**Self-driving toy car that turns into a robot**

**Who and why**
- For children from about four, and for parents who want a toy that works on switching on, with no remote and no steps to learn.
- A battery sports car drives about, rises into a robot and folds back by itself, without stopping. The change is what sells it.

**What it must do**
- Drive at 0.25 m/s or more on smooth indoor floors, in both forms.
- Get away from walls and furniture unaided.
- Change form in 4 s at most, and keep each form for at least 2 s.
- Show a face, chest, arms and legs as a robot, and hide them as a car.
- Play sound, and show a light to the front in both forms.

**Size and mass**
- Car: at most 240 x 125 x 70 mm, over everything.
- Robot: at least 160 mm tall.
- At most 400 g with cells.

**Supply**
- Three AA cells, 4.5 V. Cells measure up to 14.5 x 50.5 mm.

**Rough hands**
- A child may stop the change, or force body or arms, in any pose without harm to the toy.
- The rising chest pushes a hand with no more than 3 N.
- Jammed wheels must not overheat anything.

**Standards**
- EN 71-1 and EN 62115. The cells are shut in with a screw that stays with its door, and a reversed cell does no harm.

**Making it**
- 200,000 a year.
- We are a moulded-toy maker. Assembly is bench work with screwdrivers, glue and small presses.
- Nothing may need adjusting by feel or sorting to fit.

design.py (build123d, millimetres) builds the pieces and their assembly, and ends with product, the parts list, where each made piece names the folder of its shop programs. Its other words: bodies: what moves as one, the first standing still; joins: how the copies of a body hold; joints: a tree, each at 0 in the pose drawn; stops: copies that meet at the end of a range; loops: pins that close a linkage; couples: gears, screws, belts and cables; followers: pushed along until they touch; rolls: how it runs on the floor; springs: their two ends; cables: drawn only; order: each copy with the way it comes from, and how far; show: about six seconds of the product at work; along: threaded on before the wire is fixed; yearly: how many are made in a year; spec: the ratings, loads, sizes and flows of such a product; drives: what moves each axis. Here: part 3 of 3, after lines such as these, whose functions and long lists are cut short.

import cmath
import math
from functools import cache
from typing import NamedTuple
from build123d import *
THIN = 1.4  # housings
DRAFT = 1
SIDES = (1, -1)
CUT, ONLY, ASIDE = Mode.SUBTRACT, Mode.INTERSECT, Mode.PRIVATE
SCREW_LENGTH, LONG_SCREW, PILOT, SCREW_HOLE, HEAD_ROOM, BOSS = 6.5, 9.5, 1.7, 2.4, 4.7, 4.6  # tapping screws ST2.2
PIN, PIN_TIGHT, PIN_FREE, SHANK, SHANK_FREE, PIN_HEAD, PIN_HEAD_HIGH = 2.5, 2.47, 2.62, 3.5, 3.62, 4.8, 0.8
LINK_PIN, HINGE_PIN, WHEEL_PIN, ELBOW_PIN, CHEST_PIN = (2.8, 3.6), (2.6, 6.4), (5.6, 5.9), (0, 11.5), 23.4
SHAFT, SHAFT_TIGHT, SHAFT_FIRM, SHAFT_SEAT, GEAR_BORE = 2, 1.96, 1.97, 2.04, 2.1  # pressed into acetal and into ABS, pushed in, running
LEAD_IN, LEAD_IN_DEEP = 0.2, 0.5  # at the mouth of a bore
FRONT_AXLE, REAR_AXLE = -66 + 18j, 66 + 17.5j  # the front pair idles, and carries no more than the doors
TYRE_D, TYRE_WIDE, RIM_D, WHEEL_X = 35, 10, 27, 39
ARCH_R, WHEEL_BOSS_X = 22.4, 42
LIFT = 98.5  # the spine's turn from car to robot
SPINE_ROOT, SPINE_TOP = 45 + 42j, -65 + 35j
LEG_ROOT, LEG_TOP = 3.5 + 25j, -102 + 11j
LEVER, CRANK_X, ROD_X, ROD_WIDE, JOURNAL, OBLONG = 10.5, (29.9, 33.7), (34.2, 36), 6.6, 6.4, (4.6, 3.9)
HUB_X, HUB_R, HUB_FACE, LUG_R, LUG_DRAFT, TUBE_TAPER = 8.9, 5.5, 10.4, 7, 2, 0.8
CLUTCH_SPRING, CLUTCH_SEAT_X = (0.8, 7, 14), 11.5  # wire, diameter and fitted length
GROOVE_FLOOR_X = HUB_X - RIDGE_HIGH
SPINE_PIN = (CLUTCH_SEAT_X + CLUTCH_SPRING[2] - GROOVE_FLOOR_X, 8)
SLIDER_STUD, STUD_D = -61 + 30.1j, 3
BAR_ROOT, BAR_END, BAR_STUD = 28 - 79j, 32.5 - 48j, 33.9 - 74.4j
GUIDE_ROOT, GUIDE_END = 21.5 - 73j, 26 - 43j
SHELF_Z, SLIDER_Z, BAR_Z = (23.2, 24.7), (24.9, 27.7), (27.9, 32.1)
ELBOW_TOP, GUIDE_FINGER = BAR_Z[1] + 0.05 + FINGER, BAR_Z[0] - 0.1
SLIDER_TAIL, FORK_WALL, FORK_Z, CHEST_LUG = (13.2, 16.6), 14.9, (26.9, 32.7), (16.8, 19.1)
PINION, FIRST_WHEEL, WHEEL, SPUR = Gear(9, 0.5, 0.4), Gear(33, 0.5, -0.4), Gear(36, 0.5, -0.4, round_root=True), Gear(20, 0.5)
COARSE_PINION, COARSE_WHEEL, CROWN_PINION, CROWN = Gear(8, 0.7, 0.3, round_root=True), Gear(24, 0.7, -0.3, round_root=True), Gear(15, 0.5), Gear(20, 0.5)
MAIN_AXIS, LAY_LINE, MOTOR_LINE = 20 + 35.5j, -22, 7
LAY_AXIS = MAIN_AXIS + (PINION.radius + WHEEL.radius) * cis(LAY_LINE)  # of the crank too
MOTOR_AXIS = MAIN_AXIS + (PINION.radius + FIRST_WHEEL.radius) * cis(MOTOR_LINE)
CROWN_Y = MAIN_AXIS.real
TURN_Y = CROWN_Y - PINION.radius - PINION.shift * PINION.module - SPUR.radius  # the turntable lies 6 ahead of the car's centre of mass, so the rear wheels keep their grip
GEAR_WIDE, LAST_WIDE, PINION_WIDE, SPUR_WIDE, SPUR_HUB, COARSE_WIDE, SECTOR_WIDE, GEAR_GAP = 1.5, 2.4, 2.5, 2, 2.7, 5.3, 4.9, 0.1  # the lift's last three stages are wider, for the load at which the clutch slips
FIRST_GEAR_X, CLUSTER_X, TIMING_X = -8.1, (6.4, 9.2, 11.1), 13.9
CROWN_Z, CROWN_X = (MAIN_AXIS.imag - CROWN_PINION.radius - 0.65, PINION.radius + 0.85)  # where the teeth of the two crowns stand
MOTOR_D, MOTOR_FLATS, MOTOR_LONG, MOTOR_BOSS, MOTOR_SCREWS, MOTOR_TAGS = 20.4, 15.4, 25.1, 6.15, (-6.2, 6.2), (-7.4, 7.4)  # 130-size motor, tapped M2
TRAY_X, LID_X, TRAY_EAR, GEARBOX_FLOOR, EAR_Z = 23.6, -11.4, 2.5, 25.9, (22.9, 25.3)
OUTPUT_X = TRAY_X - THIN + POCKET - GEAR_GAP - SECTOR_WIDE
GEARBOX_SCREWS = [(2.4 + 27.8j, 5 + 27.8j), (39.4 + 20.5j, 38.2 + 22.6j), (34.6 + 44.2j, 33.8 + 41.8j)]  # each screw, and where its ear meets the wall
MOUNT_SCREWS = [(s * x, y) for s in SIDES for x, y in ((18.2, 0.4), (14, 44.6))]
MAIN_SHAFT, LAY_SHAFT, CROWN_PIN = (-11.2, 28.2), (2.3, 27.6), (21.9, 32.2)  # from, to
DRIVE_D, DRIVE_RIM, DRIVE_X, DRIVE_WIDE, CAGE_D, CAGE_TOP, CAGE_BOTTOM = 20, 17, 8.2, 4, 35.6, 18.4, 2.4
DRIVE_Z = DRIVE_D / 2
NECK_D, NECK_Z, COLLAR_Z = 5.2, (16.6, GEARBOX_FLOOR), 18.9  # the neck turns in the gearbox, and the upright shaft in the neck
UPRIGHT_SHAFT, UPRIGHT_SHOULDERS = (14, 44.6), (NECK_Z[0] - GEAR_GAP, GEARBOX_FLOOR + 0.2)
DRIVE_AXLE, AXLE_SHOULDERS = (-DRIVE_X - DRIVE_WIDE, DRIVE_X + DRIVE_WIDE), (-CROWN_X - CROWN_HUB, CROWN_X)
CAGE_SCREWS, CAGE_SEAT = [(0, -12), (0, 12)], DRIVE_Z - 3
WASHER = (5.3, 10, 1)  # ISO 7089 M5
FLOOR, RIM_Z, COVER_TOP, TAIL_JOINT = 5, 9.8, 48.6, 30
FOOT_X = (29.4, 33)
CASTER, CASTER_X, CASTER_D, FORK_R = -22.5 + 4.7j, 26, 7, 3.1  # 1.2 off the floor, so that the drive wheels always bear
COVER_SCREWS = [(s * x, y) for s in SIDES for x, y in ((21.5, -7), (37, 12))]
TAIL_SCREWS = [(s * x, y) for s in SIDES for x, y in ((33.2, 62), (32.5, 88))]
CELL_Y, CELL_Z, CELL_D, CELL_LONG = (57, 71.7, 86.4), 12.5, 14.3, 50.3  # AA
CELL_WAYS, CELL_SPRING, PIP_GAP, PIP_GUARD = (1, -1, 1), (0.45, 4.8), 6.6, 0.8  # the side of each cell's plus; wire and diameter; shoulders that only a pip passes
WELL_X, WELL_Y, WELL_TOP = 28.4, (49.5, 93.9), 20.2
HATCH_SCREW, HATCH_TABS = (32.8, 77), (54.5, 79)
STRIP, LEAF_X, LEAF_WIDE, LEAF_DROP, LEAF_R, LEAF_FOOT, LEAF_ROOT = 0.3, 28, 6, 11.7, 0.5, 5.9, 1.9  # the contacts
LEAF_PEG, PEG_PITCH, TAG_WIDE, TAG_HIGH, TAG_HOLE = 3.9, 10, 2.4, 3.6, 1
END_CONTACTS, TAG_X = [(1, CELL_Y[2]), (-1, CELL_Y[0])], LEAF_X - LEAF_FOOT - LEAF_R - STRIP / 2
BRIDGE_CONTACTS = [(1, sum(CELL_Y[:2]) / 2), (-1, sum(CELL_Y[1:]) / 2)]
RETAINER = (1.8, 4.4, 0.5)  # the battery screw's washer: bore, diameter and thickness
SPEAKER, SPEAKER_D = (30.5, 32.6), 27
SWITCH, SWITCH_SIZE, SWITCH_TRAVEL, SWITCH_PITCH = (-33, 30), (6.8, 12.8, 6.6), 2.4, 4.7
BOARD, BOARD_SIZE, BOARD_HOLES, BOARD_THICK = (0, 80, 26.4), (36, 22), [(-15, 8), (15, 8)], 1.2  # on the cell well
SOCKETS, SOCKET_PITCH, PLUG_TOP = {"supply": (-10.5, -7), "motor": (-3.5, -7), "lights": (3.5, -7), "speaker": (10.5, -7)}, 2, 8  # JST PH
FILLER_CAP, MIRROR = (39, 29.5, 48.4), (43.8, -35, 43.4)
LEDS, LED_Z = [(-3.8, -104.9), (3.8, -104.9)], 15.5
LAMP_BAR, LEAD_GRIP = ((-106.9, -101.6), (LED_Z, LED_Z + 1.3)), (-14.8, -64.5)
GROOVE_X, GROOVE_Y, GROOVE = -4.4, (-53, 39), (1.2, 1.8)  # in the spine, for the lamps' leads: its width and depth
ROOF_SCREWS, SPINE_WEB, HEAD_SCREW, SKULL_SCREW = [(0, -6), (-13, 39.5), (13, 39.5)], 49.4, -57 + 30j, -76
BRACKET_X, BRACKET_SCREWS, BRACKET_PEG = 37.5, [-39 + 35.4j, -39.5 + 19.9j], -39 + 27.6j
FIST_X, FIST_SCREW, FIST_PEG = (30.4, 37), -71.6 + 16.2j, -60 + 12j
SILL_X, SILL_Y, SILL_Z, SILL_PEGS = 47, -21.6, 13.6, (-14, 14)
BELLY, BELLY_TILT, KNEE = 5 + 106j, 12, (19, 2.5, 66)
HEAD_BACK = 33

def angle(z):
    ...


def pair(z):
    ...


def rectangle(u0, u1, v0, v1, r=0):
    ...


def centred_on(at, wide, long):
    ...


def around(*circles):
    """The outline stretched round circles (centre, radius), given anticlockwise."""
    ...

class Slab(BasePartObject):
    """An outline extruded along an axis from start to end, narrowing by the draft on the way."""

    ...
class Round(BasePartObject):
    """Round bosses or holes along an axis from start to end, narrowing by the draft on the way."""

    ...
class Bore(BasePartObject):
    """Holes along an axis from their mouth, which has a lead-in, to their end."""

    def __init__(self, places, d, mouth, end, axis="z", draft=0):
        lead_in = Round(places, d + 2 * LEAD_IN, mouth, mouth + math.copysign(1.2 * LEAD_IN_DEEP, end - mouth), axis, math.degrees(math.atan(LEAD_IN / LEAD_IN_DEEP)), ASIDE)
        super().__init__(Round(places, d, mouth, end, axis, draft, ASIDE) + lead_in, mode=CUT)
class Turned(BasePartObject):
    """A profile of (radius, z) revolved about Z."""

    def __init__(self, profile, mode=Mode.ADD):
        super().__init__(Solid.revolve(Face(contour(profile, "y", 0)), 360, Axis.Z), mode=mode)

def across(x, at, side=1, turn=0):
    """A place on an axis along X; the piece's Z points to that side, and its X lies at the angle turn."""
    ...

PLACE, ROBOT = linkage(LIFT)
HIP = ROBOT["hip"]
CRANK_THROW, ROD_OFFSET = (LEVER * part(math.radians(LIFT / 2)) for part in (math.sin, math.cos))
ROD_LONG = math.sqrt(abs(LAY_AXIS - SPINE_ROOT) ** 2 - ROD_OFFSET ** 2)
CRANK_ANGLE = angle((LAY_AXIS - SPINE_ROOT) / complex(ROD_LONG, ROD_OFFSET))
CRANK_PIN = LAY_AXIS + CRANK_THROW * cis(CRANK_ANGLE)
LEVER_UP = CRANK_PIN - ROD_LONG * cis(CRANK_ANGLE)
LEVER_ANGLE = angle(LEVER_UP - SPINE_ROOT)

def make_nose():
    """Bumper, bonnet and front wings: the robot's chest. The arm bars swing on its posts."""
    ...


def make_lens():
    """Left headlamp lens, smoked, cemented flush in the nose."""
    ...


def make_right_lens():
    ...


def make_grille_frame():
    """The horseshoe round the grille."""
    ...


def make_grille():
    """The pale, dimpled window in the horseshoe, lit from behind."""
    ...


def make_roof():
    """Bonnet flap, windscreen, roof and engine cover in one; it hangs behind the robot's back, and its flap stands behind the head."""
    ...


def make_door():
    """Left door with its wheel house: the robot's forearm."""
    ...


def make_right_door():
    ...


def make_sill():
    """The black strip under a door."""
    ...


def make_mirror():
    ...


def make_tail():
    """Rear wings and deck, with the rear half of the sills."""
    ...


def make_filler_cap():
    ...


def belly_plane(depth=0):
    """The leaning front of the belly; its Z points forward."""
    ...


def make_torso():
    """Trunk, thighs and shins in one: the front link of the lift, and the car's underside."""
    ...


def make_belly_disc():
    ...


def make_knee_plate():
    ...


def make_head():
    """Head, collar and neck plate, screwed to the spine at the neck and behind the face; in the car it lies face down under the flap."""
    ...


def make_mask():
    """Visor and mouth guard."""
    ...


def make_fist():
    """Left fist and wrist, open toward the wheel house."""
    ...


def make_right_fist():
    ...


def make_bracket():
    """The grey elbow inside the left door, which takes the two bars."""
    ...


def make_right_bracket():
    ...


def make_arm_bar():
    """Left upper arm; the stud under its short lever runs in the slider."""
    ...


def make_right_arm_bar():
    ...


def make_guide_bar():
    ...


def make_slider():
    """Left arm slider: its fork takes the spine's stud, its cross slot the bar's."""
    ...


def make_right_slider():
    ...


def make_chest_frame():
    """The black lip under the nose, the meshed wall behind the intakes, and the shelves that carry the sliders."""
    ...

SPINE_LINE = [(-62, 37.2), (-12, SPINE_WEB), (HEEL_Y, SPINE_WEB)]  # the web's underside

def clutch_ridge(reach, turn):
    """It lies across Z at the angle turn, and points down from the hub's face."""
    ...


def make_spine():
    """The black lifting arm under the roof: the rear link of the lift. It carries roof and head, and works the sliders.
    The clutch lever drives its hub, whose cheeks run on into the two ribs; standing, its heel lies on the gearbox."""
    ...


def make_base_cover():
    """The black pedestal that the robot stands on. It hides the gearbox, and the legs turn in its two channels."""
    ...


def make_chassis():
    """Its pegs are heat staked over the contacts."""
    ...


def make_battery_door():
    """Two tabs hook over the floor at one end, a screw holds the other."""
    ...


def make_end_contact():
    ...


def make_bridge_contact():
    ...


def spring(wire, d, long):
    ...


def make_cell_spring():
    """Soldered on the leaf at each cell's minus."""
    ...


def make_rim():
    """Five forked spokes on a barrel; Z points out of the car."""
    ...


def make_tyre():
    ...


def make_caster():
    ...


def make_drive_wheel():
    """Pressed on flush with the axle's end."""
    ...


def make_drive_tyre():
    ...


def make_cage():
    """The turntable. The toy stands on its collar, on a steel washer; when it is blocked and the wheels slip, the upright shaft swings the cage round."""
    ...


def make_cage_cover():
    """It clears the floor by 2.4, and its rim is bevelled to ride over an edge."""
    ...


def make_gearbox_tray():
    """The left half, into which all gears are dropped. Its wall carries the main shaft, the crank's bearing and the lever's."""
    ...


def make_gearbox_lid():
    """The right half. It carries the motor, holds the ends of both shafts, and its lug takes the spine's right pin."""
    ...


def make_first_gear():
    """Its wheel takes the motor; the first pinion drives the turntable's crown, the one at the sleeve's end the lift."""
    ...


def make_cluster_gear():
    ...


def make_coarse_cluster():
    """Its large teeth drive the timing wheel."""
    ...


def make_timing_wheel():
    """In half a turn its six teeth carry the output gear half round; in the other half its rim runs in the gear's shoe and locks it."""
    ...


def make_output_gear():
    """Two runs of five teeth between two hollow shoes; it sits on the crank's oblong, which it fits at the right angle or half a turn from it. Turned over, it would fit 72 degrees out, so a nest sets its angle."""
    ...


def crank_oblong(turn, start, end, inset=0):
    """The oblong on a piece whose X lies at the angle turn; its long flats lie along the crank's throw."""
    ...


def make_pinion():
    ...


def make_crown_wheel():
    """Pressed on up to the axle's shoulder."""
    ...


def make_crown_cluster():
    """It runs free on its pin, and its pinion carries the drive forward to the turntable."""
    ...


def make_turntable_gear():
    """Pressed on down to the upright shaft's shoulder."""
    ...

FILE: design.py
@cache
def make_crank():
    """Z is the car's X. Its journal runs in the gearbox's wall, and the lay shaft ends in it."""
    (web, face), shoulder = CRANK_X, OUTPUT_X + SECTOR_WIDE
    with BuildPart() as crank:
        Slab(around((0j, 4), (complex(CRANK_THROW), 3)), web, face, draft=DRAFT)
        Round((0, 0), JOURNAL, web, shoulder, draft=TUBE_TAPER)
        add(crank_oblong(CRANK_ANGLE, shoulder, OUTPUT_X + LEAD_IN_DEEP))
        Slab(centred_on((0, 0), *OBLONG), OUTPUT_X + LEAD_IN_DEEP, OUTPUT_X, draft=20)
        Round((0, 0), GEAR_BORE, OUTPUT_X, LAY_SHAFT[1] + 0.1, mode=CUT)
        Round((0, 0), 3.4, face, LAY_SHAFT[1] + 1.4, draft=DRAFT, mode=CUT)
        Bore((CRANK_THROW, 0), PIN_TIGHT, face, web)
    return crank.part


@cache
def make_clutch_lever():
    """Z is the car's X. Its tube turns in the gearbox's lug and holds the spring; a hand on body or arms makes its ridge ride out of the spine."""
    arm, face = CRANK_X
    with BuildPart() as lever:
        Slab(around((0j, HUB_R + 0.1), (complex(LEVER), 3)), arm, face, draft=DRAFT)
        Round((0, 0), 2 * HUB_R, arm, HUB_X + 0.05, draft=TUBE_TAPER)
        add(clutch_ridge(HUB_R - 0.6, 90 - LEVER_ANGLE))
        Round((0, 0), CLUTCH_SPRING[1] + 0.4, CLUTCH_SEAT_X, face, draft=-TUBE_TAPER, mode=CUT)
        Bore((0, 0), SHANK_FREE, CLUTCH_SEAT_X, GROOVE_FLOOR_X)
        Bore((LEVER, 0), PIN_TIGHT, face, arm)
    return lever.part


def make_clutch_spring():
    return spring(*CLUTCH_SPRING)


@cache
def make_lift_rod():
    """It has end play on both pins, so that the lever can ride out of the spine."""
    with BuildPart() as rod:
        Slab(around((0j, ROD_WIDE / 2), (complex(ROD_LONG), ROD_WIDE / 2)), *ROD_X)
        Bore([(0, 0), (ROD_LONG, 0)], SHANK_FREE, ROD_X[1], ROD_X[0])
    return rod.part


# ---------------------------------------------------------------- Pins and shafts, knurled where they are pressed in

def pin_profile(lengths, head=PIN_HEAD):
    """The head stands on z = 0."""
    (shank, tip), r = lengths, PIN / 2
    neck = [(r, -shank), (SHANK / 2, -shank), (SHANK / 2, 0)] if shank else [(r, 0)]
    return [(0, -shank - tip), (r - 0.3, -shank - tip), (r, 0.5 - shank - tip), *neck, (head / 2, 0), (head / 2, PIN_HEAD_HIGH - 0.25), (head / 2 - 0.4, PIN_HEAD_HIGH), (0, PIN_HEAD_HIGH)]


def shaft_profile(span, d=SHAFT, shoulders=()):
    """Between its shoulders it is as thick as a pin."""
    long, r = span[1] - span[0], d / 2
    middle = [(radius, shoulders[k] - span[0]) for k, radius in ((0, r), (0, PIN / 2), (1, PIN / 2), (1, r))] if shoulders else []
    return [(0, 0), (r - 0.2, 0), (r, 0.3), *middle, (r, long - 0.3), (r - 0.2, long), (0, long)]


def revolved(profile):
    """A pin, shaft, washer or cell."""
    with BuildPart() as piece:
        Turned(profile)
    return piece.part


def make_link_pin():
    return revolved(pin_profile(LINK_PIN))


def make_hinge_pin():
    return revolved(pin_profile(HINGE_PIN))


def make_elbow_pin():
    return revolved(pin_profile(ELBOW_PIN))


def make_wheel_pin():
    return revolved(pin_profile(WHEEL_PIN))


def make_chest_pin():
    return revolved(shaft_profile((0, CHEST_PIN), PIN))


def make_spine_pin():
    """Its head is the seat of the clutch's spring."""
    return revolved(pin_profile(SPINE_PIN, CLUTCH_SPRING[1]))


def make_main_shaft():
    return revolved(shaft_profile(MAIN_SHAFT))


def make_lay_shaft():
    return revolved(shaft_profile(LAY_SHAFT))


def make_upright_shaft():
    return revolved(shaft_profile(UPRIGHT_SHAFT, shoulders=UPRIGHT_SHOULDERS))


def make_crown_pin():
    return revolved(shaft_profile(CROWN_PIN))


def make_drive_axle():
    return revolved(shaft_profile(DRIVE_AXLE, shoulders=AXLE_SHOULDERS))


# ---------------------------------------------------------------- Board and bought parts

def make_board():
    (wide, long) = BOARD_SIZE
    with BuildPart() as board:
        Slab(rectangle(-wide / 2, wide / 2, -long / 2, long / 2), 0, BOARD_THICK)
        Round(BOARD_HOLES, SCREW_HOLE, 0, BOARD_THICK, mode=CUT)
    return board.part


def make_motor():
    """130-size can with its bosses, two tapped holes and two solder tags; the shaft points along +Z from the front face."""
    with BuildPart() as motor:
        Round((0, 0), MOTOR_D, 0, -MOTOR_LONG)
        Slab(rectangle(-15, 15, -MOTOR_FLATS / 2, MOTOR_FLATS / 2), 0, -MOTOR_LONG, mode=ONLY)
        Round((0, 0), MOTOR_BOSS, 1.6, -MOTOR_LONG - 2.1)
        for x in MOTOR_TAGS:
            Slab(centred_on((x, 0), 0.4, 2), -MOTOR_LONG, -MOTOR_LONG - 2.4)
        Round([(x, 0) for x in MOTOR_SCREWS], 2, 0, -3, mode=CUT)
        Round((0, 0), SHAFT + 0.06, 2, -MOTOR_LONG, mode=CUT)
        Round((0, 0), 13.4, -3, -20, mode=CUT)
    return motor.part


def make_rotor():
    with BuildPart() as rotor:
        Round((0, 0), SHAFT, 11.8, 0.1 - MOTOR_LONG)
        Round((0, 0), 12.8, -3.1, -19.9)
    return rotor.part


def make_speaker():
    with BuildPart() as speaker:
        Turned([(0, 1.6), (4, 1.6), (SPEAKER_D / 2 - 1.6, 0), (SPEAKER_D / 2, 0), (SPEAKER_D / 2, 2.2), (10, 2.4), (7, 3.6), (7, 6), (0, 6)])
    return speaker.part


def make_switch():
    """Slide switch SS-12D10, its face on z = 0."""
    wide, long, high = SWITCH_SIZE
    with BuildPart() as switch:
        Slab(centred_on((0, 0), wide, long), 0, high)
        Slab(centred_on((0, 0), 4.6, 7 + SWITCH_TRAVEL), 0.5, 3.5, mode=CUT)
        Slab(centred_on((0, 0), 3.1, 3.1 + SWITCH_TRAVEL), 0, 0.5, mode=CUT)
        for k in (-1, 0, 1):
            Slab(centred_on((0, k * SWITCH_PITCH), 1.3, 0.6), high, high + 4)
    return switch.part


def make_switch_knob():
    with BuildPart() as knob:
        Slab(centred_on((0, 0), 3, 3), 0.6, -3.6)
        Slab(centred_on((0, 0), 4.5, 7), 0.55, 3.45)
    return knob.part


def make_socket():
    """JST B2B-PH-K; the slot in its front wall keys the plug."""
    with BuildPart() as socket:
        Slab(rectangle(-2.95, 2.95, -2.8, 1.7), 0, 6)
        Slab(rectangle(-2.4, 2.4, -2.3, 1.2), 1.2, 6, mode=CUT)
        Slab(rectangle(-0.55, 0.55, 1, 2), 2, 6, mode=CUT)
    return socket.part


def make_plug():
    """JST PHR-2, as it stands in its socket."""
    with BuildPart() as plug:
        Slab(rectangle(-2.41, 2.41, -2.31, 1.21), 1.2, PLUG_TOP)
        Slab(rectangle(-2.9, 2.9, -2.8, 1.7), PLUG_TOP - 1, PLUG_TOP)
        Slab(rectangle(-0.45, 0.45, 1, 1.7), 2.4, PLUG_TOP)
    return plug.part


def make_cell():
    r = CELL_D / 2
    return revolved([(0, 0), (r - 0.4, 0), (r, 0.5), (r, 48.6), (r - 0.4, 49.1), (2.55, 49.1), (2.55, CELL_LONG), (0, CELL_LONG)])


def make_led():
    with BuildPart() as led:
        Turned([(0, 0), (1.9, 0), (1.9, 1), (1.5, 1), (1.5, 5.16, 1.45), (0, 5.16)])
        Slab(rectangle(-1.5, 1.5, -0.25, 0.25), 0, -4)
    return led.part


def washer(bore, d, thick):
    return revolved(rectangle(bore / 2, d / 2, 0, thick))


def make_thrust_washer():
    return washer(*WASHER)


def make_retaining_washer():
    return washer(*RETAINER)


def make_cable_tie():
    """Drawn tight round the lamp bar and the two leads behind it, its tail cut off."""
    (y0, y1), (z0, z1) = LAMP_BAR
    with BuildPart() as tie:
        Slab(rectangle(y0 - 0.9, y1 + 1.8, z0 - 0.9, z1 + 0.9, 0.9), -1.25, 1.25, "x")
        Slab(rectangle(y1 - 1.4, y1 + 2.6, z1 + 0.2, z1 + 3.4, 0.5), -1.6, 1.6, "x")
        Slab(rectangle(y0, y1 + 0.9, z0, z1), -2, 2, "x", mode=CUT)
    return tie.part


def pan_head(profile):
    """A screw with a cross recess."""
    with BuildPart() as screw:
        Turned(profile)
        for u, v in ((2.2, 0.5), (0.5, 2.2)):
            Slab(centred_on((0, 0), u, v), 0.9, 2, mode=CUT)
    return screw.part


def tapping(long):
    return pan_head([(0, -long), (0.2, -long), (1.1, 1.76 - long), (1.1, 0), (2.1, 0), (2.1, 1.06), (1.4, 1.83), (0, 1.83)])


def make_screw():
    return tapping(SCREW_LENGTH)


def make_long_screw():
    return tapping(LONG_SCREW)


def make_motor_screw():
    return pan_head([(0, -3), (0.76, -3), (1, -2.76), (1, 0), (2, 0), (2, 0.72), (1.2, 1.6), (0, 1.6)])


# ---------------------------------------------------------------- Assembly, standing as the robot

def from_below(at, z):
    return Pos(*pair(at), z) * Rot(180, 0, 0)


def left_right(side, at):
    return complex(side * at.real, at.imag)


def meshing(turn, gear, mate, line):
    """The angle at which mate meshes with gear, from which it lies in the direction line."""
    return (line + 180 + (180 - gear.teeth * (turn - line)) / mate.teeth) % 360


def on_board(at):
    return Pos(*BOARD) * Pos(*at, BOARD_THICK)


SPINE, CHEST, SLIDER = PLACE["spine"], PLACE["chest"], PLACE["slider"]
ARM = {s: PLACE["arm", s] for s in SIDES}
FACE_DOWN = SPINE * Rot(90, 0, 0)
TURNTABLE, DRIVE_AXIS = Pos(0, TURN_Y), complex(TURN_Y, DRIVE_Z)
TIMING_TURN = LAY_LINE - 91.2  # the rim is letting the output gear go, and the first tooth has just met it
GEAR_TURNS = [meshing(TIMING_TURN, COARSE_WHEEL, COARSE_PINION, LAY_LINE)]  # of the first gear and the three clusters
for line in (LAY_LINE + 180, LAY_LINE, LAY_LINE + 180):
    GEAR_TURNS.insert(0, meshing(GEAR_TURNS[0], WHEEL, PINION, line))
CROWN_TURN = 180 + (180 - CROWN_PINION.teeth * (GEAR_TURNS[0] + 90)) / CROWN.teeth
ROAD_WHEELS = [*(ARM[s] * across(s * WHEEL_X, FRONT_AXLE, s, 90) for s in SIDES), *(across(s * WHEEL_X, REAR_AXLE, s, 90) for s in SIDES)]

if __name__ == "__main__":
    screw, long_screw, motor_screw, link_pin, hinge_pin, elbow_pin = make_screw(), make_long_screw(), make_motor_screw(), make_link_pin(), make_hinge_pin(), make_elbow_pin()
    wheel_pin, cell, cell_spring, led, socket, plug = make_wheel_pin(), make_cell(), make_cell_spring(), make_led(), make_socket(), make_plug()
    assembly = Compound(children=[
        Pos() * make_chassis(),  # Chassis-1
        Pos() * make_base_cover(),  # Base cover-1
        Pos() * make_tail(),  # Tail-1
        *[Pos(s * FILLER_CAP[0], *FILLER_CAP[1:]) * Rot(0, 0, 90 - 90 * s) * make_filler_cap() for s in SIDES],  # Filler cap
        Pos() * make_battery_door(),  # Battery door-1
        Pos(*HATCH_SCREW, FLOOR) * make_retaining_washer(),  # Retaining washer-1
        *[Pos(s * LEAF_X, y, WELL_TOP) * Rot(0, 0, 90 - 90 * s) * make_end_contact() for s, y in END_CONTACTS],  # End contact
        *[Pos(s * LEAF_X, y, WELL_TOP) * Rot(0, 0, 90 - 90 * s) * make_bridge_contact() for s, y in BRIDGE_CONTACTS],  # Bridge contact
        *[across(-s * LEAF_X, (y, CELL_Z), s) * cell_spring for s, y in zip(CELL_WAYS, CELL_Y)],  # Cell spring
        *[across(s * (LEAF_X - CELL_LONG), (y, CELL_Z), s) * cell for s, y in zip(CELL_WAYS, CELL_Y)],  # Cell
        Pos(*BOARD) * make_board(),  # Board-1
        *[on_board(at) * socket for at in SOCKETS.values()],  # Socket
        *[on_board(at) * plug for at in SOCKETS.values()],  # Plug
        Pos(*SPEAKER, FLOOR + THIN + 0.8) * make_speaker(),  # Speaker-1
        Pos(*SWITCH, FLOOR + THIN) * make_switch(),  # Switch-1
        Pos(SWITCH[0], SWITCH[1] - SWITCH_TRAVEL / 2, FLOOR + THIN) * make_switch_knob(),  # Switch knob-1
        *[across(s * CASTER_X, CASTER, s) * make_caster() for s in SIDES],  # Caster
        Pos() * make_gearbox_tray(),  # Gearbox tray-1
        Pos() * make_gearbox_lid(),  # Gearbox lid-1
        across(LID_X, MOTOR_AXIS) * make_motor(),  # Motor-1
        across(LID_X, MOTOR_AXIS) * make_rotor(),  # Motor rotor-1
        across(FIRST_GEAR_X - 0.4, MOTOR_AXIS, 1, meshing(GEAR_TURNS[0], FIRST_WHEEL, PINION, MOTOR_LINE)) * make_pinion(),  # Pinion-1
        TURNTABLE * Pos(0, 0, UPRIGHT_SHAFT[0]) * make_pinion(),  # Pinion-2
        across(MAIN_SHAFT[0], MAIN_AXIS) * make_main_shaft(),  # Main shaft-1
        across(LAY_SHAFT[0], LAY_AXIS) * make_lay_shaft(),  # Lay shaft-1
        across(FIRST_GEAR_X, MAIN_AXIS, 1, GEAR_TURNS[0]) * make_first_gear(),  # First gear-1
        *[across(x, axis, 1, turn) * make_cluster_gear() for x, axis, turn in zip(CLUSTER_X, (LAY_AXIS, MAIN_AXIS), GEAR_TURNS[1:])],  # Cluster gear
        across(CLUSTER_X[2], LAY_AXIS, 1, GEAR_TURNS[3]) * make_coarse_cluster(),  # Coarse cluster-1
        across(TIMING_X, MAIN_AXIS, 1, TIMING_TURN) * make_timing_wheel(),  # Timing wheel-1
        across(OUTPUT_X, LAY_AXIS, 1, LAY_LINE) * make_output_gear(),  # Output gear-1
        across(0, LAY_AXIS, 1, CRANK_ANGLE) * make_crank(),  # Crank-1
        across(0, CRANK_PIN, 1, CRANK_ANGLE + 180) * make_lift_rod(),  # Lift rod-1
        across(0, SPINE_ROOT, 1, LEVER_ANGLE) * make_clutch_lever(),  # Clutch lever-1
        across(CLUTCH_SEAT_X, SPINE_ROOT) * make_clutch_spring(),  # Clutch spring-1
        TURNTABLE * Pos(0, 0, UPRIGHT_SHAFT[0]) * make_upright_shaft(),  # Upright shaft-1
        Pos(0, CROWN_Y, CROWN_PIN[0]) * make_crown_pin(),  # Crown pin-1
        Pos(0, CROWN_Y, CROWN_Z) * Rot(0, 0, CROWN_TURN) * make_crown_cluster(),  # Crown cluster-1
        TURNTABLE * Pos(0, 0, UPRIGHT_SHOULDERS[1]) * Rot(0, 0, meshing(CROWN_TURN, PINION, SPUR, -90)) * make_turntable_gear(),  # Turntable gear-1
        across(CROWN_X, DRIVE_AXIS, -1, 90 + 180 / CROWN.teeth) * make_crown_wheel(),  # Crown wheel-1
        TURNTABLE * make_cage(),  # Cage-1
        TURNTABLE * make_cage_cover(),  # Cage cover-1
        TURNTABLE * Pos(0, 0, COLLAR_Z) * make_thrust_washer(),  # Thrust washer-1
        across(DRIVE_AXLE[0], DRIVE_AXIS) * make_drive_axle(),  # Drive axle-1
        *[across(s * DRIVE_X, DRIVE_AXIS, s) * make_drive_wheel() for s in SIDES],  # Drive wheel
        *[across(s * DRIVE_X, DRIVE_AXIS, s) * make_drive_tyre() for s in SIDES],  # Drive tyre
        *[place * make_rim() for place in ROAD_WHEELS],  # Rim
        *[place * make_tyre() for place in ROAD_WHEELS],  # Tyre
        *[place * Pos(0, 0, WHEEL_BOSS_X - WHEEL_X + WHEEL_PIN[0]) * wheel_pin for place in ROAD_WHEELS],  # Wheel pin
        SPINE * make_spine(),  # Spine-1
        SPINE * make_roof(),  # Roof-1
        FACE_DOWN * make_head(),  # Head-1
        FACE_DOWN * make_mask(),  # Mask-1
        Pos() * make_torso(),  # Torso-1
        belly_plane().location * make_belly_disc(),  # Belly disc-1
        *[Pos(s * KNEE[0], *KNEE[1:]) * make_knee_plate() for s in SIDES],  # Knee plate
        CHEST * make_nose(),  # Nose-1
        CHEST * make_chest_frame(),  # Chest frame-1
        CHEST * make_lens(),  # Left lens-1
        CHEST * make_right_lens(),  # Right lens-1
        CHEST * make_grille_frame(),  # Grille frame-1
        CHEST * make_grille(),  # Grille-1
        *[CHEST * Pos(*at, LED_Z - 1) * led for at in LEDS],  # LED
        CHEST * make_cable_tie(),  # Cable tie-1
        SLIDER * make_slider(),  # Left slider-1
        SLIDER * make_right_slider(),  # Right slider-1
        PLACE["bar", 1] * make_arm_bar(),  # Left arm bar-1
        PLACE["bar", -1] * make_right_arm_bar(),  # Right arm bar-1
        *[PLACE["guide", s] * Pos(*pair(left_right(s, GUIDE_ROOT))) * Rot(0, 0, angle(left_right(s, GUIDE_END - GUIDE_ROOT))) * make_guide_bar() for s in SIDES],  # Guide bar
        ARM[1] * make_door(),  # Left door-1
        ARM[-1] * make_right_door(),  # Right door-1
        ARM[1] * make_bracket(),  # Left bracket-1
        ARM[-1] * make_right_bracket(),  # Right bracket-1
        ARM[1] * make_fist(),  # Left fist-1
        ARM[-1] * make_right_fist(),  # Right fist-1
        *[ARM[s] * Pos(s * MIRROR[0], *MIRROR[1:]) * Rot(0, 0, 90 - 90 * s) * make_mirror() for s in SIDES],  # Mirror
        *[ARM[s] * Pos(s * SILL_X, SILL_Y, SILL_Z) * Rot(0, 0, 90 - 90 * s) * make_sill() for s in SIDES],  # Sill
        *[across(CRANK_X[1] + LINK_PIN[0], at) * link_pin for at in (CRANK_PIN, LEVER_UP)],  # Link pin
        *[ARM[s] * Pos(*pair(left_right(s, GUIDE_END)), GUIDE_FINGER + LINK_PIN[0]) * link_pin for s in SIDES],  # Link pin
        *[across(s * (FOOT_X[1] + HINGE_PIN[0]), LEG_ROOT, s) * hinge_pin for s in SIDES],  # Hinge pin
        *[SPINE * across(s * (SLIDER_TAIL[1] + HINGE_PIN[0]), SPINE_TOP, s) * hinge_pin for s in SIDES],  # Hinge pin
        *[across(s * (CASTER_X + 2 + HINGE_PIN[0]), CASTER, s) * hinge_pin for s in SIDES],  # Hinge pin
        across(-HUB_X - HINGE_PIN[0], SPINE_ROOT, -1) * hinge_pin,  # Hinge pin-7
        *[ARM[s] * Pos(*pair(left_right(s, BAR_END)), ELBOW_TOP) * elbow_pin for s in SIDES],  # Elbow pin
        across(-CHEST_PIN / 2, HIP) * make_chest_pin(),  # Chest pin-1
        across(GROOVE_FLOOR_X + SPINE_PIN[0], SPINE_ROOT) * make_spine_pin(),  # Spine pin-1
        *[from_below(at, RIM_Z - THIN) * screw for at in COVER_SCREWS],  # Cover screw
        *[from_below(at, TAIL_JOINT - THIN) * screw for at in TAIL_SCREWS],  # Tail screw
        *[across(TRAY_EAR, at) * long_screw for at, _ in GEARBOX_SCREWS],  # Gearbox screw
        *[Pos(*at, EAR_Z[1]) * long_screw for at in MOUNT_SCREWS],  # Mount screw
        *[across(LID_X + THIN, MOTOR_AXIS + at) * motor_screw for at in MOTOR_SCREWS],  # Motor screw
        *[TURNTABLE * from_below(at, CAGE_SEAT) * long_screw for at in CAGE_SCREWS],  # Cage screw
        *[on_board(at) * screw for at in BOARD_HOLES],  # Board screw
        from_below(HATCH_SCREW, FLOOR - THIN) * screw,  # Battery screw-1
        *[SPINE * from_below(at, SPINE_WEB) * screw for at in ROOF_SCREWS],  # Roof screw
        SPINE * from_below((0, HEAD_SCREW.real), HEAD_SCREW.imag - THIN) * screw,  # Head screw-1
        SPINE * Pos(0, SKULL_SCREW, HEAD_BACK + THIN) * screw,  # Head screw-2
        *[CHEST * from_below(left_right(s, BAR_ROOT), SHELF_Z[0]) * screw for s in SIDES],  # Chest screw
        *[ARM[s] * across(s * BRACKET_X, at, -s) * screw for at in BRACKET_SCREWS for s in SIDES],  # Bracket screw
        *[ARM[s] * across(s * (WHEEL_X - 0.6), FIST_SCREW, s) * screw for s in SIDES],  # Fist screw
    ])


# ---------------------------------------------------------------- Product

def point(place, x, y, z):
    return [round(v, 4) for v in (place * Pos(x, y, z)).position]


def way(place, x, y, z):
    return [round(v, 6) for v in (place * Pos(x, y, z)).position - place.position]


def on_axis(at, x=0):
    return [x, *pair(at)]


def copies(name, *numbers):
    return [f"{name}-{k}" for k in numbers]


def put(names, source=None, travel=30, **more):
    step = {"put": [names] if isinstance(names, str) else names, **more}
    return step | {"from": list(source), "travel": travel} if source else step


def made(material, finish, *names):
    return {name: {"folder": name.lower().replace(" ", "_"), "material": material, "finish": finish} for name in names}


def lead(colour, *points, d=0.9):
    """A wire through points, on the base unless a body is named first."""
    points = [p if isinstance(p[0], str) else ("base", p) for p in points]
    near = [(points[max(k - 1, 0)][1], points[min(k + 1, len(points) - 1)][1]) for k in range(len(points))]
    return {"d": d, "finish": f"{colour} plastic", "through": [[body, list(at), list((Vector(b) - Vector(a)).normalized())] for (body, at), (a, b) in zip(points, near)]}


UP, DOWN, LEFT, RIGHT, FRONT, REAR = (0, 0, 1), (0, 0, -1), (1, 0, 0), (-1, 0, 0), (0, -1, 0), (0, 1, 0)
HANDS = [(1, "Left", 1), (-1, "Right", 2)]
MOTOR_NAME, SWITCH_NAME = "DC motor, 130 size with knurled shaft, 4.5 V 2 W, 8000 rpm at 1.2 mN m", "slide switch SS-12D10, 3 A"
MOTOR = ["Motor-1", "Motor rotor-1"]
SCREWS, LONG_SCREWS = ["Cover", "Tail", "Board", "Battery", "Roof", "Head", "Chest", "Bracket", "Fist"], ["Gearbox", "Mount", "Cage"]

pieces = {
    **made("ABS", "#e3211c plastic", "Nose", "Roof", "Left door", "Right door", "Mirror", "Filler cap"),
    **made("ABS", "#161616 plastic", "Chassis", "Base cover", "Tail", "Battery door", "Spine", "Chest frame", "Grille frame", "Left fist", "Right fist", "Sill", "Cage cover", "Gearbox tray", "Gearbox lid"),
    **made("ABS", "#c9cbd0 plastic", "Torso", "Head", "Rim"),
    **made("ABS", "#a2a3aa plastic", "Left bracket", "Right bracket"),
    **made("acetal (POM)", "#a2a3aa plastic", "Left arm bar", "Right arm bar", "Guide bar"),
    **made("ABS", "#1c3fb8 plastic", "Mask", "Belly disc", "Knee plate"),
    **made("ABS", "#2e2826 plastic", "Left lens", "Right lens"),  # smoked, of the clear grade
    **made("ABS", "#f3f3f5 plastic", "Grille"),
    **made("acetal (POM)", "white plastic", "Pinion", "First gear", "Cluster gear", "Coarse cluster", "Timing wheel", "Output gear", "Crown cluster", "Turntable gear", "Crown wheel", "Drive wheel", "Left slider", "Right slider"),
    **made("acetal (POM)", "black plastic", "Crank", "Lift rod", "Clutch lever", "Caster", "Cage"),
    **made("TPE", "black rubber", "Tyre", "Drive tyre"),
    **made("cold-heading steel C10C", "zinc steel", "Link pin", "Hinge pin", "Elbow pin", "Wheel pin", "Chest pin", "Spine pin", "Upright shaft", "Crown pin", "Drive axle"),
    **made("bolt steel 23MnB4", "zinc steel", "Main shaft", "Lay shaft"),
    **made("steel DC01", "nickel", "End contact", "Bridge contact"),
    **made("spring steel", "nickel", "Cell spring"),
    **made("spring steel", "steel", "Clutch spring"),
    **made("FR4", "green", "Board"),
    **{f"{name} screw": {"bought": "TAPPING 2.2x6.5"} for name in SCREWS},
    **{f"{name} screw": {"bought": "TAPPING 2.2x9.5"} for name in LONG_SCREWS},
    "Motor screw": {"bought": "ISO7045 M2x3"},
    "Socket": {"bought": "socket JST B2B-PH-K, 2 pins, 2 A", "material": "PA6", "finish": "white plastic"},
    "Plug": {"bought": "plug JST PHR-2, 2 pins, 2 A", "material": "PA6", "finish": "white plastic"},
    "Cell": {"bought": "CELL AA", "grams": 23},
    "LED": {"bought": "LED 3"},
    "Thrust washer": {"bought": "ISO7089 M5"},
    "Retaining washer": {"bought": "screw retaining washer, nylon, for 2.2", "material": "PA6", "finish": "white plastic"},
    "Cable tie": {"bought": "cable tie 2.5 x 60, nylon", "material": "PA6", "finish": "white plastic"},
    "Motor": {"bought": MOTOR_NAME, "material": "steel", "finish": "zinc steel", "grams": 17,
              "threads": [{"male": False, "d": 2, "pitch": 0.4, "from": [x, 0, 0], "to": [x, 0, -3]} for x in MOTOR_SCREWS]},
    "Motor rotor": {"bought": MOTOR_NAME, "material": "steel", "finish": "steel", "grams": 7},
    "Speaker": {"bought": "speaker 27 mm, 8 ohm 0.25 W", "material": "steel", "finish": "zinc steel", "grams": 5},
    "Switch": {"bought": SWITCH_NAME, "material": "steel", "finish": "zinc steel", "grams": 1.4},
    "Switch knob": {"bought": SWITCH_NAME, "material": "acetal (POM)", "finish": "black plastic", "grams": 0.2},
}

bodies = {
    "base": ["Chassis-1"],
    "switch": ["Switch knob-1"],
    "motor": ["Motor rotor-1", "Pinion-1"],
    "gear 1": ["First gear-1"], "gear 2": ["Cluster gear-1"], "gear 3": ["Cluster gear-2"], "gear 4": ["Coarse cluster-1"],
    "timing wheel": ["Timing wheel-1"],
    "crank": ["Output gear-1", "Crank-1", "Link pin-1"],
    "rod": ["Lift rod-1"],
    "crown": ["Crown cluster-1"],
    "upright shaft": ["Upright shaft-1", "Turntable gear-1", "Pinion-2"],
    "turntable": ["Cage-1", "Cage cover-1", "Thrust washer-1", *copies("Cage screw", 1, 2)],
    "drive wheels": ["Drive axle-1", "Crown wheel-1", *copies("Drive wheel", 1, 2), *copies("Drive tyre", 1, 2)],
    # Lever and spine turn as one until the clutch lets go
    "spine": ["Spine-1", "Roof-1", "Head-1", "Mask-1", "Clutch lever-1", "Clutch spring-1", "Spine pin-1", "Link pin-2", *copies("Head screw", 1, 2), *copies("Roof screw", 1, 2, 3), *copies("Hinge pin", 3, 4, 7)],
    "legs": ["Torso-1", "Belly disc-1", "Chest pin-1", *copies("Knee plate", 1, 2), *copies("Hinge pin", 1, 2)],
    "chest": ["Nose-1", "Chest frame-1", "Left lens-1", "Right lens-1", "Grille frame-1", "Grille-1", "Cable tie-1", *copies("LED", 1, 2), *copies("Chest screw", 1, 2)],
}


def hinge(name, on, moves, at, axis=LEFT, **more):
    return {"name": name, "type": "hinge", "on": on, "moves": moves, "at": list(at), "axis": list(axis), **more}


joints = [
    hinge("crank", "base", "crank", on_axis(LAY_AXIS, TRAY_X + 2)),
    hinge("timing wheel", "base", "timing wheel", on_axis(MAIN_AXIS, TIMING_X + 4), RIGHT),
    hinge("gear 4", "base", "gear 4", on_axis(LAY_AXIS, CLUSTER_X[2] + 3)),
    hinge("gear 3", "base", "gear 3", on_axis(MAIN_AXIS, CLUSTER_X[1] + 2), RIGHT),
    hinge("gear 2", "base", "gear 2", on_axis(LAY_AXIS, CLUSTER_X[0] + 2)),
    hinge("gear 1", "base", "gear 1", on_axis(MAIN_AXIS), RIGHT),
    hinge("motor", "base", "motor", on_axis(MOTOR_AXIS, LID_X)),
    hinge("crown", "base", "crown", (0, CROWN_Y, CROWN_Z - 2), UP),
    hinge("upright shaft", "base", "upright shaft", (0, TURN_Y, UPRIGHT_SHAFT[1] - 1.5), DOWN),
    # The last crown stage is a differential: while the wheels roll, the cage stands still and the shaft turns in it; when the toy is blocked, the cage goes round too.
    hinge("turntable", "upright shaft", "turntable", (0, TURN_Y, sum(NECK_Z) / 2), UP),
    hinge("drive wheels", "turntable", "drive wheels", on_axis(DRIVE_AXIS)),
    hinge("rod", "crank", "rod", on_axis(CRANK_PIN, sum(ROD_X) / 2)),
    hinge("roof and head", "base", "spine", on_axis(SPINE_ROOT), range=[0, LIFT]),
    hinge("chest", "spine", "chest", point(SPINE, *on_axis(SPINE_TOP)), RIGHT, range=[0, LIFT + ROBOT["pitch"]]),
    hinge("legs", "base", "legs", on_axis(LEG_ROOT), range=[0, -ROBOT["legs"]]),
    {"name": "switch", "type": "slide", "on": "base", "moves": "switch", "at": [*SWITCH, FLOOR + THIN + 1], "axis": REAR, "range": [0, SWITCH_TRAVEL], "holds_by": ["Switch-1", "Switch knob-1"]},
]
loops = [{"between": ["rod", "spine"], "at": on_axis(LEVER_UP, sum(ROD_X) / 2), "axis": LEFT}, {"between": ["legs", "chest"], "at": on_axis(HIP), "axis": LEFT}]
SPRING_LEAVES = {1: "End contact-2", 2: "Bridge contact-1", 3: "Bridge contact-2"}
joins = [
    ["Pinion-1", "Motor rotor-1", "press"], ["Pinion-2", "Upright shaft-1", "press"], ["Turntable gear-1", "Upright shaft-1", "press"], ["Crown wheel-1", "Drive axle-1", "press"],
    ["Main shaft-1", "Gearbox tray-1", "press"], ["Output gear-1", "Crank-1", "press"], ["Link pin-1", "Crank-1", "press"], ["Link pin-2", "Clutch lever-1", "press"],
    ["Spine pin-1", "Spine-1", "press"], ["Hinge pin-7", "Spine-1", "press"],
    *([f"Cell spring-{k}", leaf, "solder"] for k, leaf in SPRING_LEAVES.items()),
    *([f"Socket-{k}", "Board-1", "solder"] for k in (1, 2, 3, 4)), *([f"Plug-{k}", f"Socket-{k}", "press"] for k in (1, 2, 3, 4)),
    ["Chest pin-1", "Torso-1", "press"], ["Belly disc-1", "Torso-1", "glue"], ["Mask-1", "Head-1", "glue"], ["Speaker-1", "Chassis-1", "glue"], ["Switch-1", "Chassis-1", "glue"],
    ["Grille frame-1", "Nose-1", "glue"], ["Grille-1", "Grille frame-1", "glue"], ["Cable tie-1", "Chest frame-1", "tie"],
    *([f"Tyre-{k}", f"Rim-{k}", "press"] for k in (1, 2, 3, 4)),
]
order_of_arms, order_of_wheels = [], []
for k in (1, 2, 3, 4):
    order_of_wheels.append({"group": f"wheel {k}", "steps": [put(f"Rim-{k}"), put(f"Tyre-{k}", way(ROAD_WHEELS[k - 1], 0, 0, -1), 12)]})
for s, hand, k in HANDS:
    side, door, out = hand.lower(), f"{hand} door-1", way(ARM[s], s, 0, 0)
    inward, upright = way(ARM[s], -s, 0, 0), way(CHEST, 0, 0, 1)
    bodies |= {
        f"{side} slider": [f"{hand} slider-1"], f"{side} bar": [f"{hand} arm bar-1"], f"{side} guide": [f"Guide bar-{k}"],
        f"{side} arm": [door, f"{hand} bracket-1", f"{hand} fist-1", f"Link pin-{k + 2}", *copies("Bracket screw", k, k + 2), *(f"{name}-{k}" for name in ("Mirror", "Sill", "Elbow pin", "Wheel pin", "Fist screw"))],
        f"{side} front wheel": [f"Rim-{k}", f"Tyre-{k}"], f"{side} rear wheel": [f"Rim-{k + 2}", f"Tyre-{k + 2}"], f"{side} caster": [f"Caster-{k}", f"Hinge pin-{k + 4}"],
    }
    joints += [
        {"name": f"{side} slider", "type": "slide", "on": "chest", "moves": f"{side} slider", "at": point(SLIDER, s * 20, -78, 26), "axis": way(CHEST, 0, 1, 0), "range": [0, -ROBOT["slide"]]},
        hinge(f"{side} shoulder", "chest", f"{side} bar", point(CHEST, *pair(left_right(s, BAR_ROOT)), 29.6), way(CHEST, 0, 0, s), range=[0, -ROBOT["bar"]]),
        hinge(f"{side} guide", "chest", f"{side} guide", point(CHEST, *pair(left_right(s, GUIDE_ROOT)), 29.6), way(CHEST, 0, 0, s), range=[0, -ROBOT["guide"]]),
        hinge(f"{side} elbow", f"{side} bar", f"{side} arm", point(ARM[s], *pair(left_right(s, BAR_END)), 29.6), way(CHEST, 0, 0, -s), range=[0, ROBOT["toe"] - ROBOT["bar"]]),
        hinge(f"{side} front wheel", f"{side} arm", f"{side} front wheel", point(ROAD_WHEELS[k - 1], 0, 0, 6), way(ARM[s], 1, 0, 0)),
        hinge(f"{side} rear wheel", "base", f"{side} rear wheel", point(ROAD_WHEELS[k + 1], 0, 0, 6)),
        hinge(f"{side} caster", "base", f"{side} caster", on_axis(CASTER, s * CASTER_X)),
    ]
    loops += [
        {"between": [f"{side} slider", "spine"], "type": "slot", "at": point(SPINE, *on_axis(SLIDER_STUD, s * 14)), "axis": LEFT, "along": upright},
        {"between": [f"{side} slider", f"{side} bar"], "type": "slot", "at": point(PLACE["bar", s], *pair(left_right(s, BAR_STUD)), 26), "axis": upright, "along": LEFT},
        {"between": [f"{side} guide", f"{side} arm"], "at": point(ARM[s], *pair(left_right(s, GUIDE_END)), 28.2), "axis": upright},
    ]
    joins += [
        [f"Drive wheel-{k}", "Drive axle-1", "press"], [f"Drive tyre-{k}", f"Drive wheel-{k}", "press"], [f"Hinge pin-{k}", "Torso-1", "press"], [f"Hinge pin-{k + 2}", "Spine-1", "press"],
        [f"Hinge pin-{k + 4}", f"Caster-{k}", "press"], [f"Wheel pin-{k}", door, "press"], [f"Wheel pin-{k + 2}", "Chassis-1", "press"], [f"Elbow pin-{k}", f"{hand} bracket-1", "press"],
        [f"Link pin-{k + 2}", f"{hand} bracket-1", "press"], [f"Mirror-{k}", door, "glue"], [f"Sill-{k}", door, "glue"], [f"Filler cap-{k}", "Tail-1", "glue"], [f"Knee plate-{k}", "Torso-1", "glue"],
        [f"{hand} lens-1", "Nose-1", "glue"], [f"LED-{k}", "Chest frame-1", "glue"],
        ["Chassis-1", f"End contact-{k}", "stake"], ["Chassis-1", f"Bridge contact-{k}", "stake"],
    ]
    order_of_arms.append({"group": f"{side} arm", "steps": [
        put(door), put([f"Mirror-{k}", f"Sill-{k}"], out, 10), put([f"{hand} fist-1", f"{hand} bracket-1"], inward, 15), put(f"Fist screw-{k}", out, 20), put(copies("Bracket screw", k, k + 2), inward, 20),
        put(f"@wheel {k}", out, 15), put(f"Wheel pin-{k}", out, 15)]})


def gear_stage(follows, drive, gear, mate, *between):
    return {"follows": follows, "drive": drive, "ratio": mate.teeth / gear.teeth, "between": list(between)}


CHEST_UP, CHEST_DOWN, ROOF_OUT, ROOF_IN = (way(place, 0, 0, s) for place in (CHEST, SPINE) for s in SIDES)
order = [
    *order_of_wheels, *order_of_arms,
    *({"group": f"drive wheel {k}", "steps": [put(f"Drive wheel-{k}"), put(f"Drive tyre-{k}", (s, 0, 0), 6)]} for s, _, k in HANDS),
    {"group": "drive axle", "steps": [put("Drive axle-1"), put("Crown wheel-1", LEFT, 15), put("@drive wheel 1", LEFT, 8), put("@drive wheel 2", RIGHT, 8)]},
    {"group": "upright shaft", "steps": [put("Upright shaft-1"), put("Pinion-2", DOWN, 6)]},
    # The gear is pressed on while the cage is still open, so that the shaft's foot stands on the anvil.
    {"group": "turntable", "steps": [put("Cage-1"), put("Thrust washer-1", UP, 12), put("@upright shaft", DOWN, 38), put("Turntable gear-1", UP, 22), put("@drive axle", DOWN, 20),
                                     put("Cage cover-1", DOWN, 15), put(copies("Cage screw", 1, 2), DOWN, 18)]},
    {"group": "motor", "steps": [put(MOTOR), put("Pinion-1", LEFT, 14)]},
    {"group": "lid", "steps": [put("Gearbox lid-1"), put("@motor", RIGHT, 15), put(copies("Motor screw", 1, 2), LEFT, 22)]},
    {"group": "crown", "steps": [put("Crown pin-1"), put("Crown cluster-1", UP, 8)]},
    # The tray lies open side up, and takes one greased part after the other.
    {"group": "gearbox", "steps": [
        put("Gearbox tray-1"), put("Crank-1", LEFT, 15), put("Output gear-1", RIGHT, 25), put(["Main shaft-1", "Lay shaft-1"], RIGHT, 30),
        *(put(gear, RIGHT, 36) for gear in ("Timing wheel-1", "Coarse cluster-1", "Cluster gear-2", "Cluster gear-1")),
        put("@turntable", RIGHT, 30), put("@crown", path=[[0, 0, SPUR_WIDE + 0.2], [-20, 0, 0]]), put("First gear-1", RIGHT, 22), put("@lid", RIGHT, 22), put(copies("Gearbox screw", 1, 2, 3), LEFT, 35)]},
    *({"group": f"contact {k}", "steps": [put(leaf), put(f"Cell spring-{k}", (CELL_WAYS[k - 1], 0, 0), 6)]} for k, leaf in SPRING_LEAVES.items()),
    {"group": "board", "steps": [put("Board-1"), put(copies("Socket", 1, 2, 3, 4), UP, 6)]},
    {"group": "tail", "steps": [put("Tail-1"), put(copies("Filler cap", 1, 2), UP, 10)]},
    {"group": "roof", "steps": [put("Spine-1"), put("Head-1", ROOF_IN, 20), put("Mask-1", ROOF_IN, 15), put("Head screw-1", ROOF_IN, 15), put("Head screw-2", ROOF_OUT, 15),
                                put("Roof-1", ROOF_OUT, 40), put(copies("Roof screw", 1, 2, 3), ROOF_IN, 15)]},
    {"group": "torso", "steps": [put("Torso-1"), put("Belly disc-1", belly_plane().z_dir, 10), put(copies("Knee plate", 1, 2), FRONT, 10)]},
    {"group": "chest frame", "steps": [put("Chest frame-1"), put(copies("LED", 1, 2), CHEST_DOWN, 20), put("@torso", CHEST_DOWN, 20), put("Chest pin-1", LEFT, 50), put("Cable tie-1", in_place="tied")]},
    {"group": "grille", "steps": [put("Grille frame-1"), put("Grille-1", way(CHEST, 0, -1, 0), 10)]},
    {"group": "robot", "steps": [
        put("Nose-1"), put(["Left lens-1", "Right lens-1"], way(CHEST, 0, -1, 0), 15), put("@grille", way(CHEST, 0, -1, 0), 15),
        put(["Left arm bar-1", "Right arm bar-1"], CHEST_DOWN, 30), put(copies("Guide bar", 1, 2), CHEST_DOWN, 30), put(["Left slider-1", "Right slider-1"], CHEST_DOWN, 30),
        put("@chest frame", CHEST_DOWN, 35), put(copies("Chest screw", 1, 2), CHEST_DOWN, 25),
        put("@roof", path=[way(CHEST, 0, 0, 3.6), way(CHEST, 0, 60, 0)]), put("Hinge pin-3", LEFT, 40), put("Hinge pin-4", RIGHT, 40),
        *(put(f"@{hand.lower()} arm", path=[way(ARM[s], 0, 4, 0), [s * 30, 0, 0]]) for s, hand, _ in HANDS), put([*copies("Elbow pin", 1, 2), *copies("Link pin", 3, 4)], CHEST_UP, 20)]},
    put("Chassis-1"),
    put(["End contact-1", "@contact 1", "@contact 2", "@contact 3"], DOWN, 22),
    put(["Switch-1", "Switch knob-1"], UP, 12), put("Speaker-1", UP, 30), put("@board", UP, 15), put(copies("Board screw", 1, 2), UP, 15),
    put(copies("Caster", 1, 2), DOWN, 12), put("Hinge pin-5", LEFT, 12), put("Hinge pin-6", RIGHT, 12),
    put("@gearbox", UP, 40), put(copies("Mount screw", 1, 2, 3, 4), UP, 35), put("Clutch lever-1", LEFT, 25), put("Lift rod-1", LEFT, 6), put(copies("Link pin", 1, 2), LEFT, 8),
    put("Base cover-1", UP, 50), put(copies("Cover screw", 1, 2, 3, 4), DOWN, 15),
    put("@robot", path=[[0, 0, 2 * HUB_R - 0.8], [0, 3, 4], [0, 0, 30]]), put(["Hinge pin-2", "Hinge pin-7"], RIGHT, 45), put(["Hinge pin-1", "Clutch spring-1"], LEFT, 35), put("Spine pin-1", LEFT, 45),
    put(copies("Plug", 1, 2, 3, 4), UP, 12),
    put("@tail", path=[[0, 0, 0.6], [0, 110, 0]]), put(copies("Tail screw", 1, 2, 3, 4), DOWN, 35),
    put("@wheel 3", LEFT, 15), put("@wheel 4", RIGHT, 15), put("Wheel pin-3", LEFT, 15), put("Wheel pin-4", RIGHT, 15),
    put([*copies("Cell", 1, 2, 3), "Retaining washer-1"], DOWN, 20), put("Battery door-1", path=[[2.4, 0, 0], [0, 0, -10]]), put("Battery screw-1", DOWN, 12),
]


def plugged(name, k, lane):
    """The end of a lead: along the well's top in its lane, between the guides, and down into pole k of its plug."""
    x, y, z = point(on_board(SOCKETS[name]), (k - 0.5) * SOCKET_PITCH, -0.55, PLUG_TOP)
    return (lane, 62, LANE_Z), (lane, 67.5, LANE_Z + 0.5), (0.9 * lane, 70, 30), ((lane + x) / 2, y - 1.5, z + 3.5), (x, y, z + 2.5), (x, y, z)


def tag(k):
    side, y = END_CONTACTS[k]
    return side * TAG_X, y, WELL_TOP + TAG_HIGH - TAG_WIDE / 2


def switch_pin(k):
    return SWITCH[0], SWITCH[1] + k * SWITCH_PITCH, FLOOR + THIN + SWITCH_SIZE[2] + 3


def motor_tag(k):
    return LID_X - MOTOR_LONG - 1.6, *pair(MOTOR_AXIS + MOTOR_TAGS[k])


def lamp_lead(k):
    """From a leg of the left LED to the plug. It has a loop under the chest, and passes round the spine's hub."""
    x, grip, lane, half = GROOVE_X + 0.6 * k - 0.3, LEAD_GRIP[0] + 0.56 * k - 0.28, -24 - 0.6 * k, GROOVE[1] / 2
    (y0, z0), (y1, z1), _ = SPINE_LINE
    groove = [(y, min(z1, z0 + (z1 - z0) * (y - y0) / (y1 - y0)) + half) for y in range(GROOVE_Y[0] + 5, GROOVE_Y[1], 4)]
    return lead(
        "black", led_leg(1, 1 - 2 * k, 12.6), behind_lamps(5 - 2 * k, 0.8, -3), behind_lamps(1.5, 0.45, k), behind_lamps(-1.5, 0.45, k), behind_lamps(-9, 4, k),
        *(("chest", point(CHEST, grip, y, z)) for y, z in ((-92, 21.5), (-75, 22.4), (LEAD_GRIP[1], 22.4), (-62, 20), (-64.5, 17))),
        *(("chest", point(CHEST, grip + inward, y, 16.5 + 0.6 * k)) for inward, y in ((3, -69), (8, -70))),
        *(("spine", point(SPINE, x, y, z)) for y, z in ((-52, 27), (-51, 36.5), *groove, (38.5, 48), (41.2, 43.5), (42, 39.5), (45, 38.2))),
        (x, 41.8, 39.5), (x - 1, 45, 34.5), (-12 - k, 48, 33), (lane + 3, 46, 28), (lane, 46, 24), (lane, 49, LANE_Z), *plugged("lights", k, lane), d=0.6)


def behind_lamps(x, gap, k):
    """A point of the upper (1) or lower (0) lead along the lamp bar's rear edge, where the cable tie holds them."""
    return "chest", point(CHEST, x, LAMP_BAR[0][1] + gap, LED_Z + 0.33 + 0.64 * k)


def led_leg(k, pole, z):
    return "chest", point(CHEST, LEDS[k][0] + 1.2 * pole, LEDS[k][1], z)


# One rail: three AA cells, 4.5 V, 0.35 A running, 0.7 A at a wall with sound and light, 1.5 A at the start, through the 3 A slide switch, which is
# the only stop, and a keyed 2 A plug to the board. There it parts. The motor (two leads and a plug; 100 nF and a diode across it) lies behind a
# resettable fuse that holds 0.35 A and is sure to open at 0.7 A; a stall draws 0.9 A even from tired cells. Behind a diode lies the sound chip, which
# drives the speaker and the two LEDs, each through a resistor, two leads and a plug. The LEDs' leads are tied to the lamp bar, pinched under the
# chest and pressed into the spine's groove. There are no brakes, encoders or sensors.
LANE_Z = WELL_TOP + THIN + 0.5
cables = [
    lead("red", tag(0), (19, 90, LANE_Z + 0.4), (0, 92.5, LANE_Z), (-22, 90, LANE_Z), (-26.9, 78, LANE_Z), (-26.9, 62, LANE_Z), (-27.5, 51, LANE_Z + 0.4), (-31, 44, 21), switch_pin(1)),
    lead("red", switch_pin(0), (-30, 34, 21), (-28, 44, 23), (-26, 52, LANE_Z + 0.4), *plugged("supply", 0, -26)),
    lead("black", tag(1), (-24, 58.5, LANE_Z + 1.2), *((x, y, z + 0.9) for x, y, z in plugged("supply", 1, -25.1)[:2]), *plugged("supply", 1, -25.1)[2:]),
    *(lead(colour, motor_tag(k), (-38.4, 27 + 12 * k, 30), (-34, 43 + k, 26), (-27 + k, 51, LANE_Z + 1.3), *((x, y, z + 0.9) for x, y, z in plugged("motor", k, k - 27)[:2]), *plugged("motor", k, k - 27)[2:])
      for k, colour in enumerate(("red", "black"))),
    *(lead("yellow", (22.5 + 2.5 * k, 37 + 3 * k, 10.1), (23 + 2 * k, 43, 18), (25 + k, 48, LANE_Z + 0.8), *plugged("speaker", k, 25 + k)) for k in (0, 1)),
    *(lamp_lead(k) for k in (0, 1)),
    *(lead("black", led_leg(0, pole, 12.4 + pole), ("chest", point(CHEST, pole * 1.2, -106.2, 12.2 + pole)), led_leg(1, pole, 12.4 + pole), d=0.6) for pole in SIDES),
]

couples = [
    gear_stage("gear 4", "timing wheel", COARSE_PINION, COARSE_WHEEL, "Coarse cluster-1", "Timing wheel-1"),
    gear_stage("gear 3", "gear 4", PINION, WHEEL, "Cluster gear-2", "Coarse cluster-1"),
    gear_stage("gear 2", "gear 3", PINION, WHEEL, "Cluster gear-1", "Cluster gear-2"),
    gear_stage("gear 1", "gear 2", PINION, WHEEL, "First gear-1", "Cluster gear-1"),
    gear_stage("crown", "gear 1", CROWN, CROWN_PINION, "Crown cluster-1", "First gear-1"),
    gear_stage("upright shaft", "crown", SPUR, PINION, "Turntable gear-1", "Crown cluster-1"),
    gear_stage("motor", "gear 1", PINION, FIRST_WHEEL, "Pinion-1", "First gear-1"),
    gear_stage("drive wheels", "turntable", CROWN, PINION, "Crown wheel-1", "Pinion-2"),
]
UPRIGHT_RATIO = math.prod(stage["ratio"] for stage in couples[:6])  # turns of the upright shaft to one of the timing wheel


def running(timing, crank, heading, seconds):
    return {"move": {"timing wheel": timing, "crank": crank, "turntable": timing * UPRIGHT_RATIO - heading}, "seconds": seconds, "steady": True}


product = {
    "name": "Self-transforming robot car",
    "yearly": 200000,
    "pieces": pieces,
    "bodies": bodies,
    "joins": joins,
    "joints": joints,
    "loops": loops,
    "stops": [{"joint": "roof and head", "at": 0, "between": ["Spine-1", "Gearbox tray-1"]}, {"joint": "roof and head", "at": LIFT, "between": ["Spine-1", "Base cover-1"]}],
    "couples": couples,
    # The motor turns the timing wheel on until its teeth meet the output gear's: tooth for tooth while the toy changes form, and half a turn alone while it keeps it.
    "followers": [{"joint": "timing wheel", "between": ["Timing wheel-1", "Output gear-1"], "toward": 1, "runs_on": 360}],
    "springs": [{"copy": "Clutch spring-1", "from": ["spine", on_axis(SPINE_ROOT, CLUTCH_SEAT_X)], "to": ["spine", on_axis(SPINE_ROOT, CLUTCH_SEAT_X + CLUTCH_SPRING[2])]},
                *({"copy": f"Cell spring-{k}", "from": ["base", [-s * LEAF_X, y, CELL_Z]], "to": ["base", [s * (LEAF_X - CELL_LONG), y, CELL_Z]]} for k, (s, y) in enumerate(zip(CELL_WAYS, CELL_Y), 1))],
    # One motor drives all, at about 7800 rpm. The timing wheel, at 704:1, gives 2.7 s each for folding, car, rising and robot. The crank needs 0.17 N m
    # to lift; the clutch, on the spine's own axis, lets go both ways and in every pose at 0.15 to 0.2 N m, which is up to 0.32 at the crank and 1.8 N on the chest.
    # The drive wheels run at 24:1, 0.34 m/s, and slip on the floor at 0.02 N m; if they are jammed, the fuse opens. They follow under couples.
    "drives": [{"joint": "crank", "by": MOTOR, "rated": 0.17, "peak": 0.32, "speed": 66}],
    # The casters only catch the base when it rocks forward, and the front wheels idle.
    "rolls": {"along": FRONT, "wheels": [["left rear wheel", "Tyre-3"], ["right rear wheel", "Tyre-4"], ["drive wheels", "Drive tyre-1", "Drive tyre-2"]], "driven_by": "drive wheels"},
    "cables": cables,
    "order": order,
    "show": [{"light": True, "seconds": 0.3}, running(180, 180, 0, 1.7), running(270, 180, 0, 0.6), running(270 + 360 / UPRIGHT_RATIO, 180, 360, 0.6), running(360, 180, 360, 0.6),
             running(540, 360, 360, 1.7), running(630, 360, 360, 0.7)],
    "spec": {"grams": 330, "volts": 4.5},
}
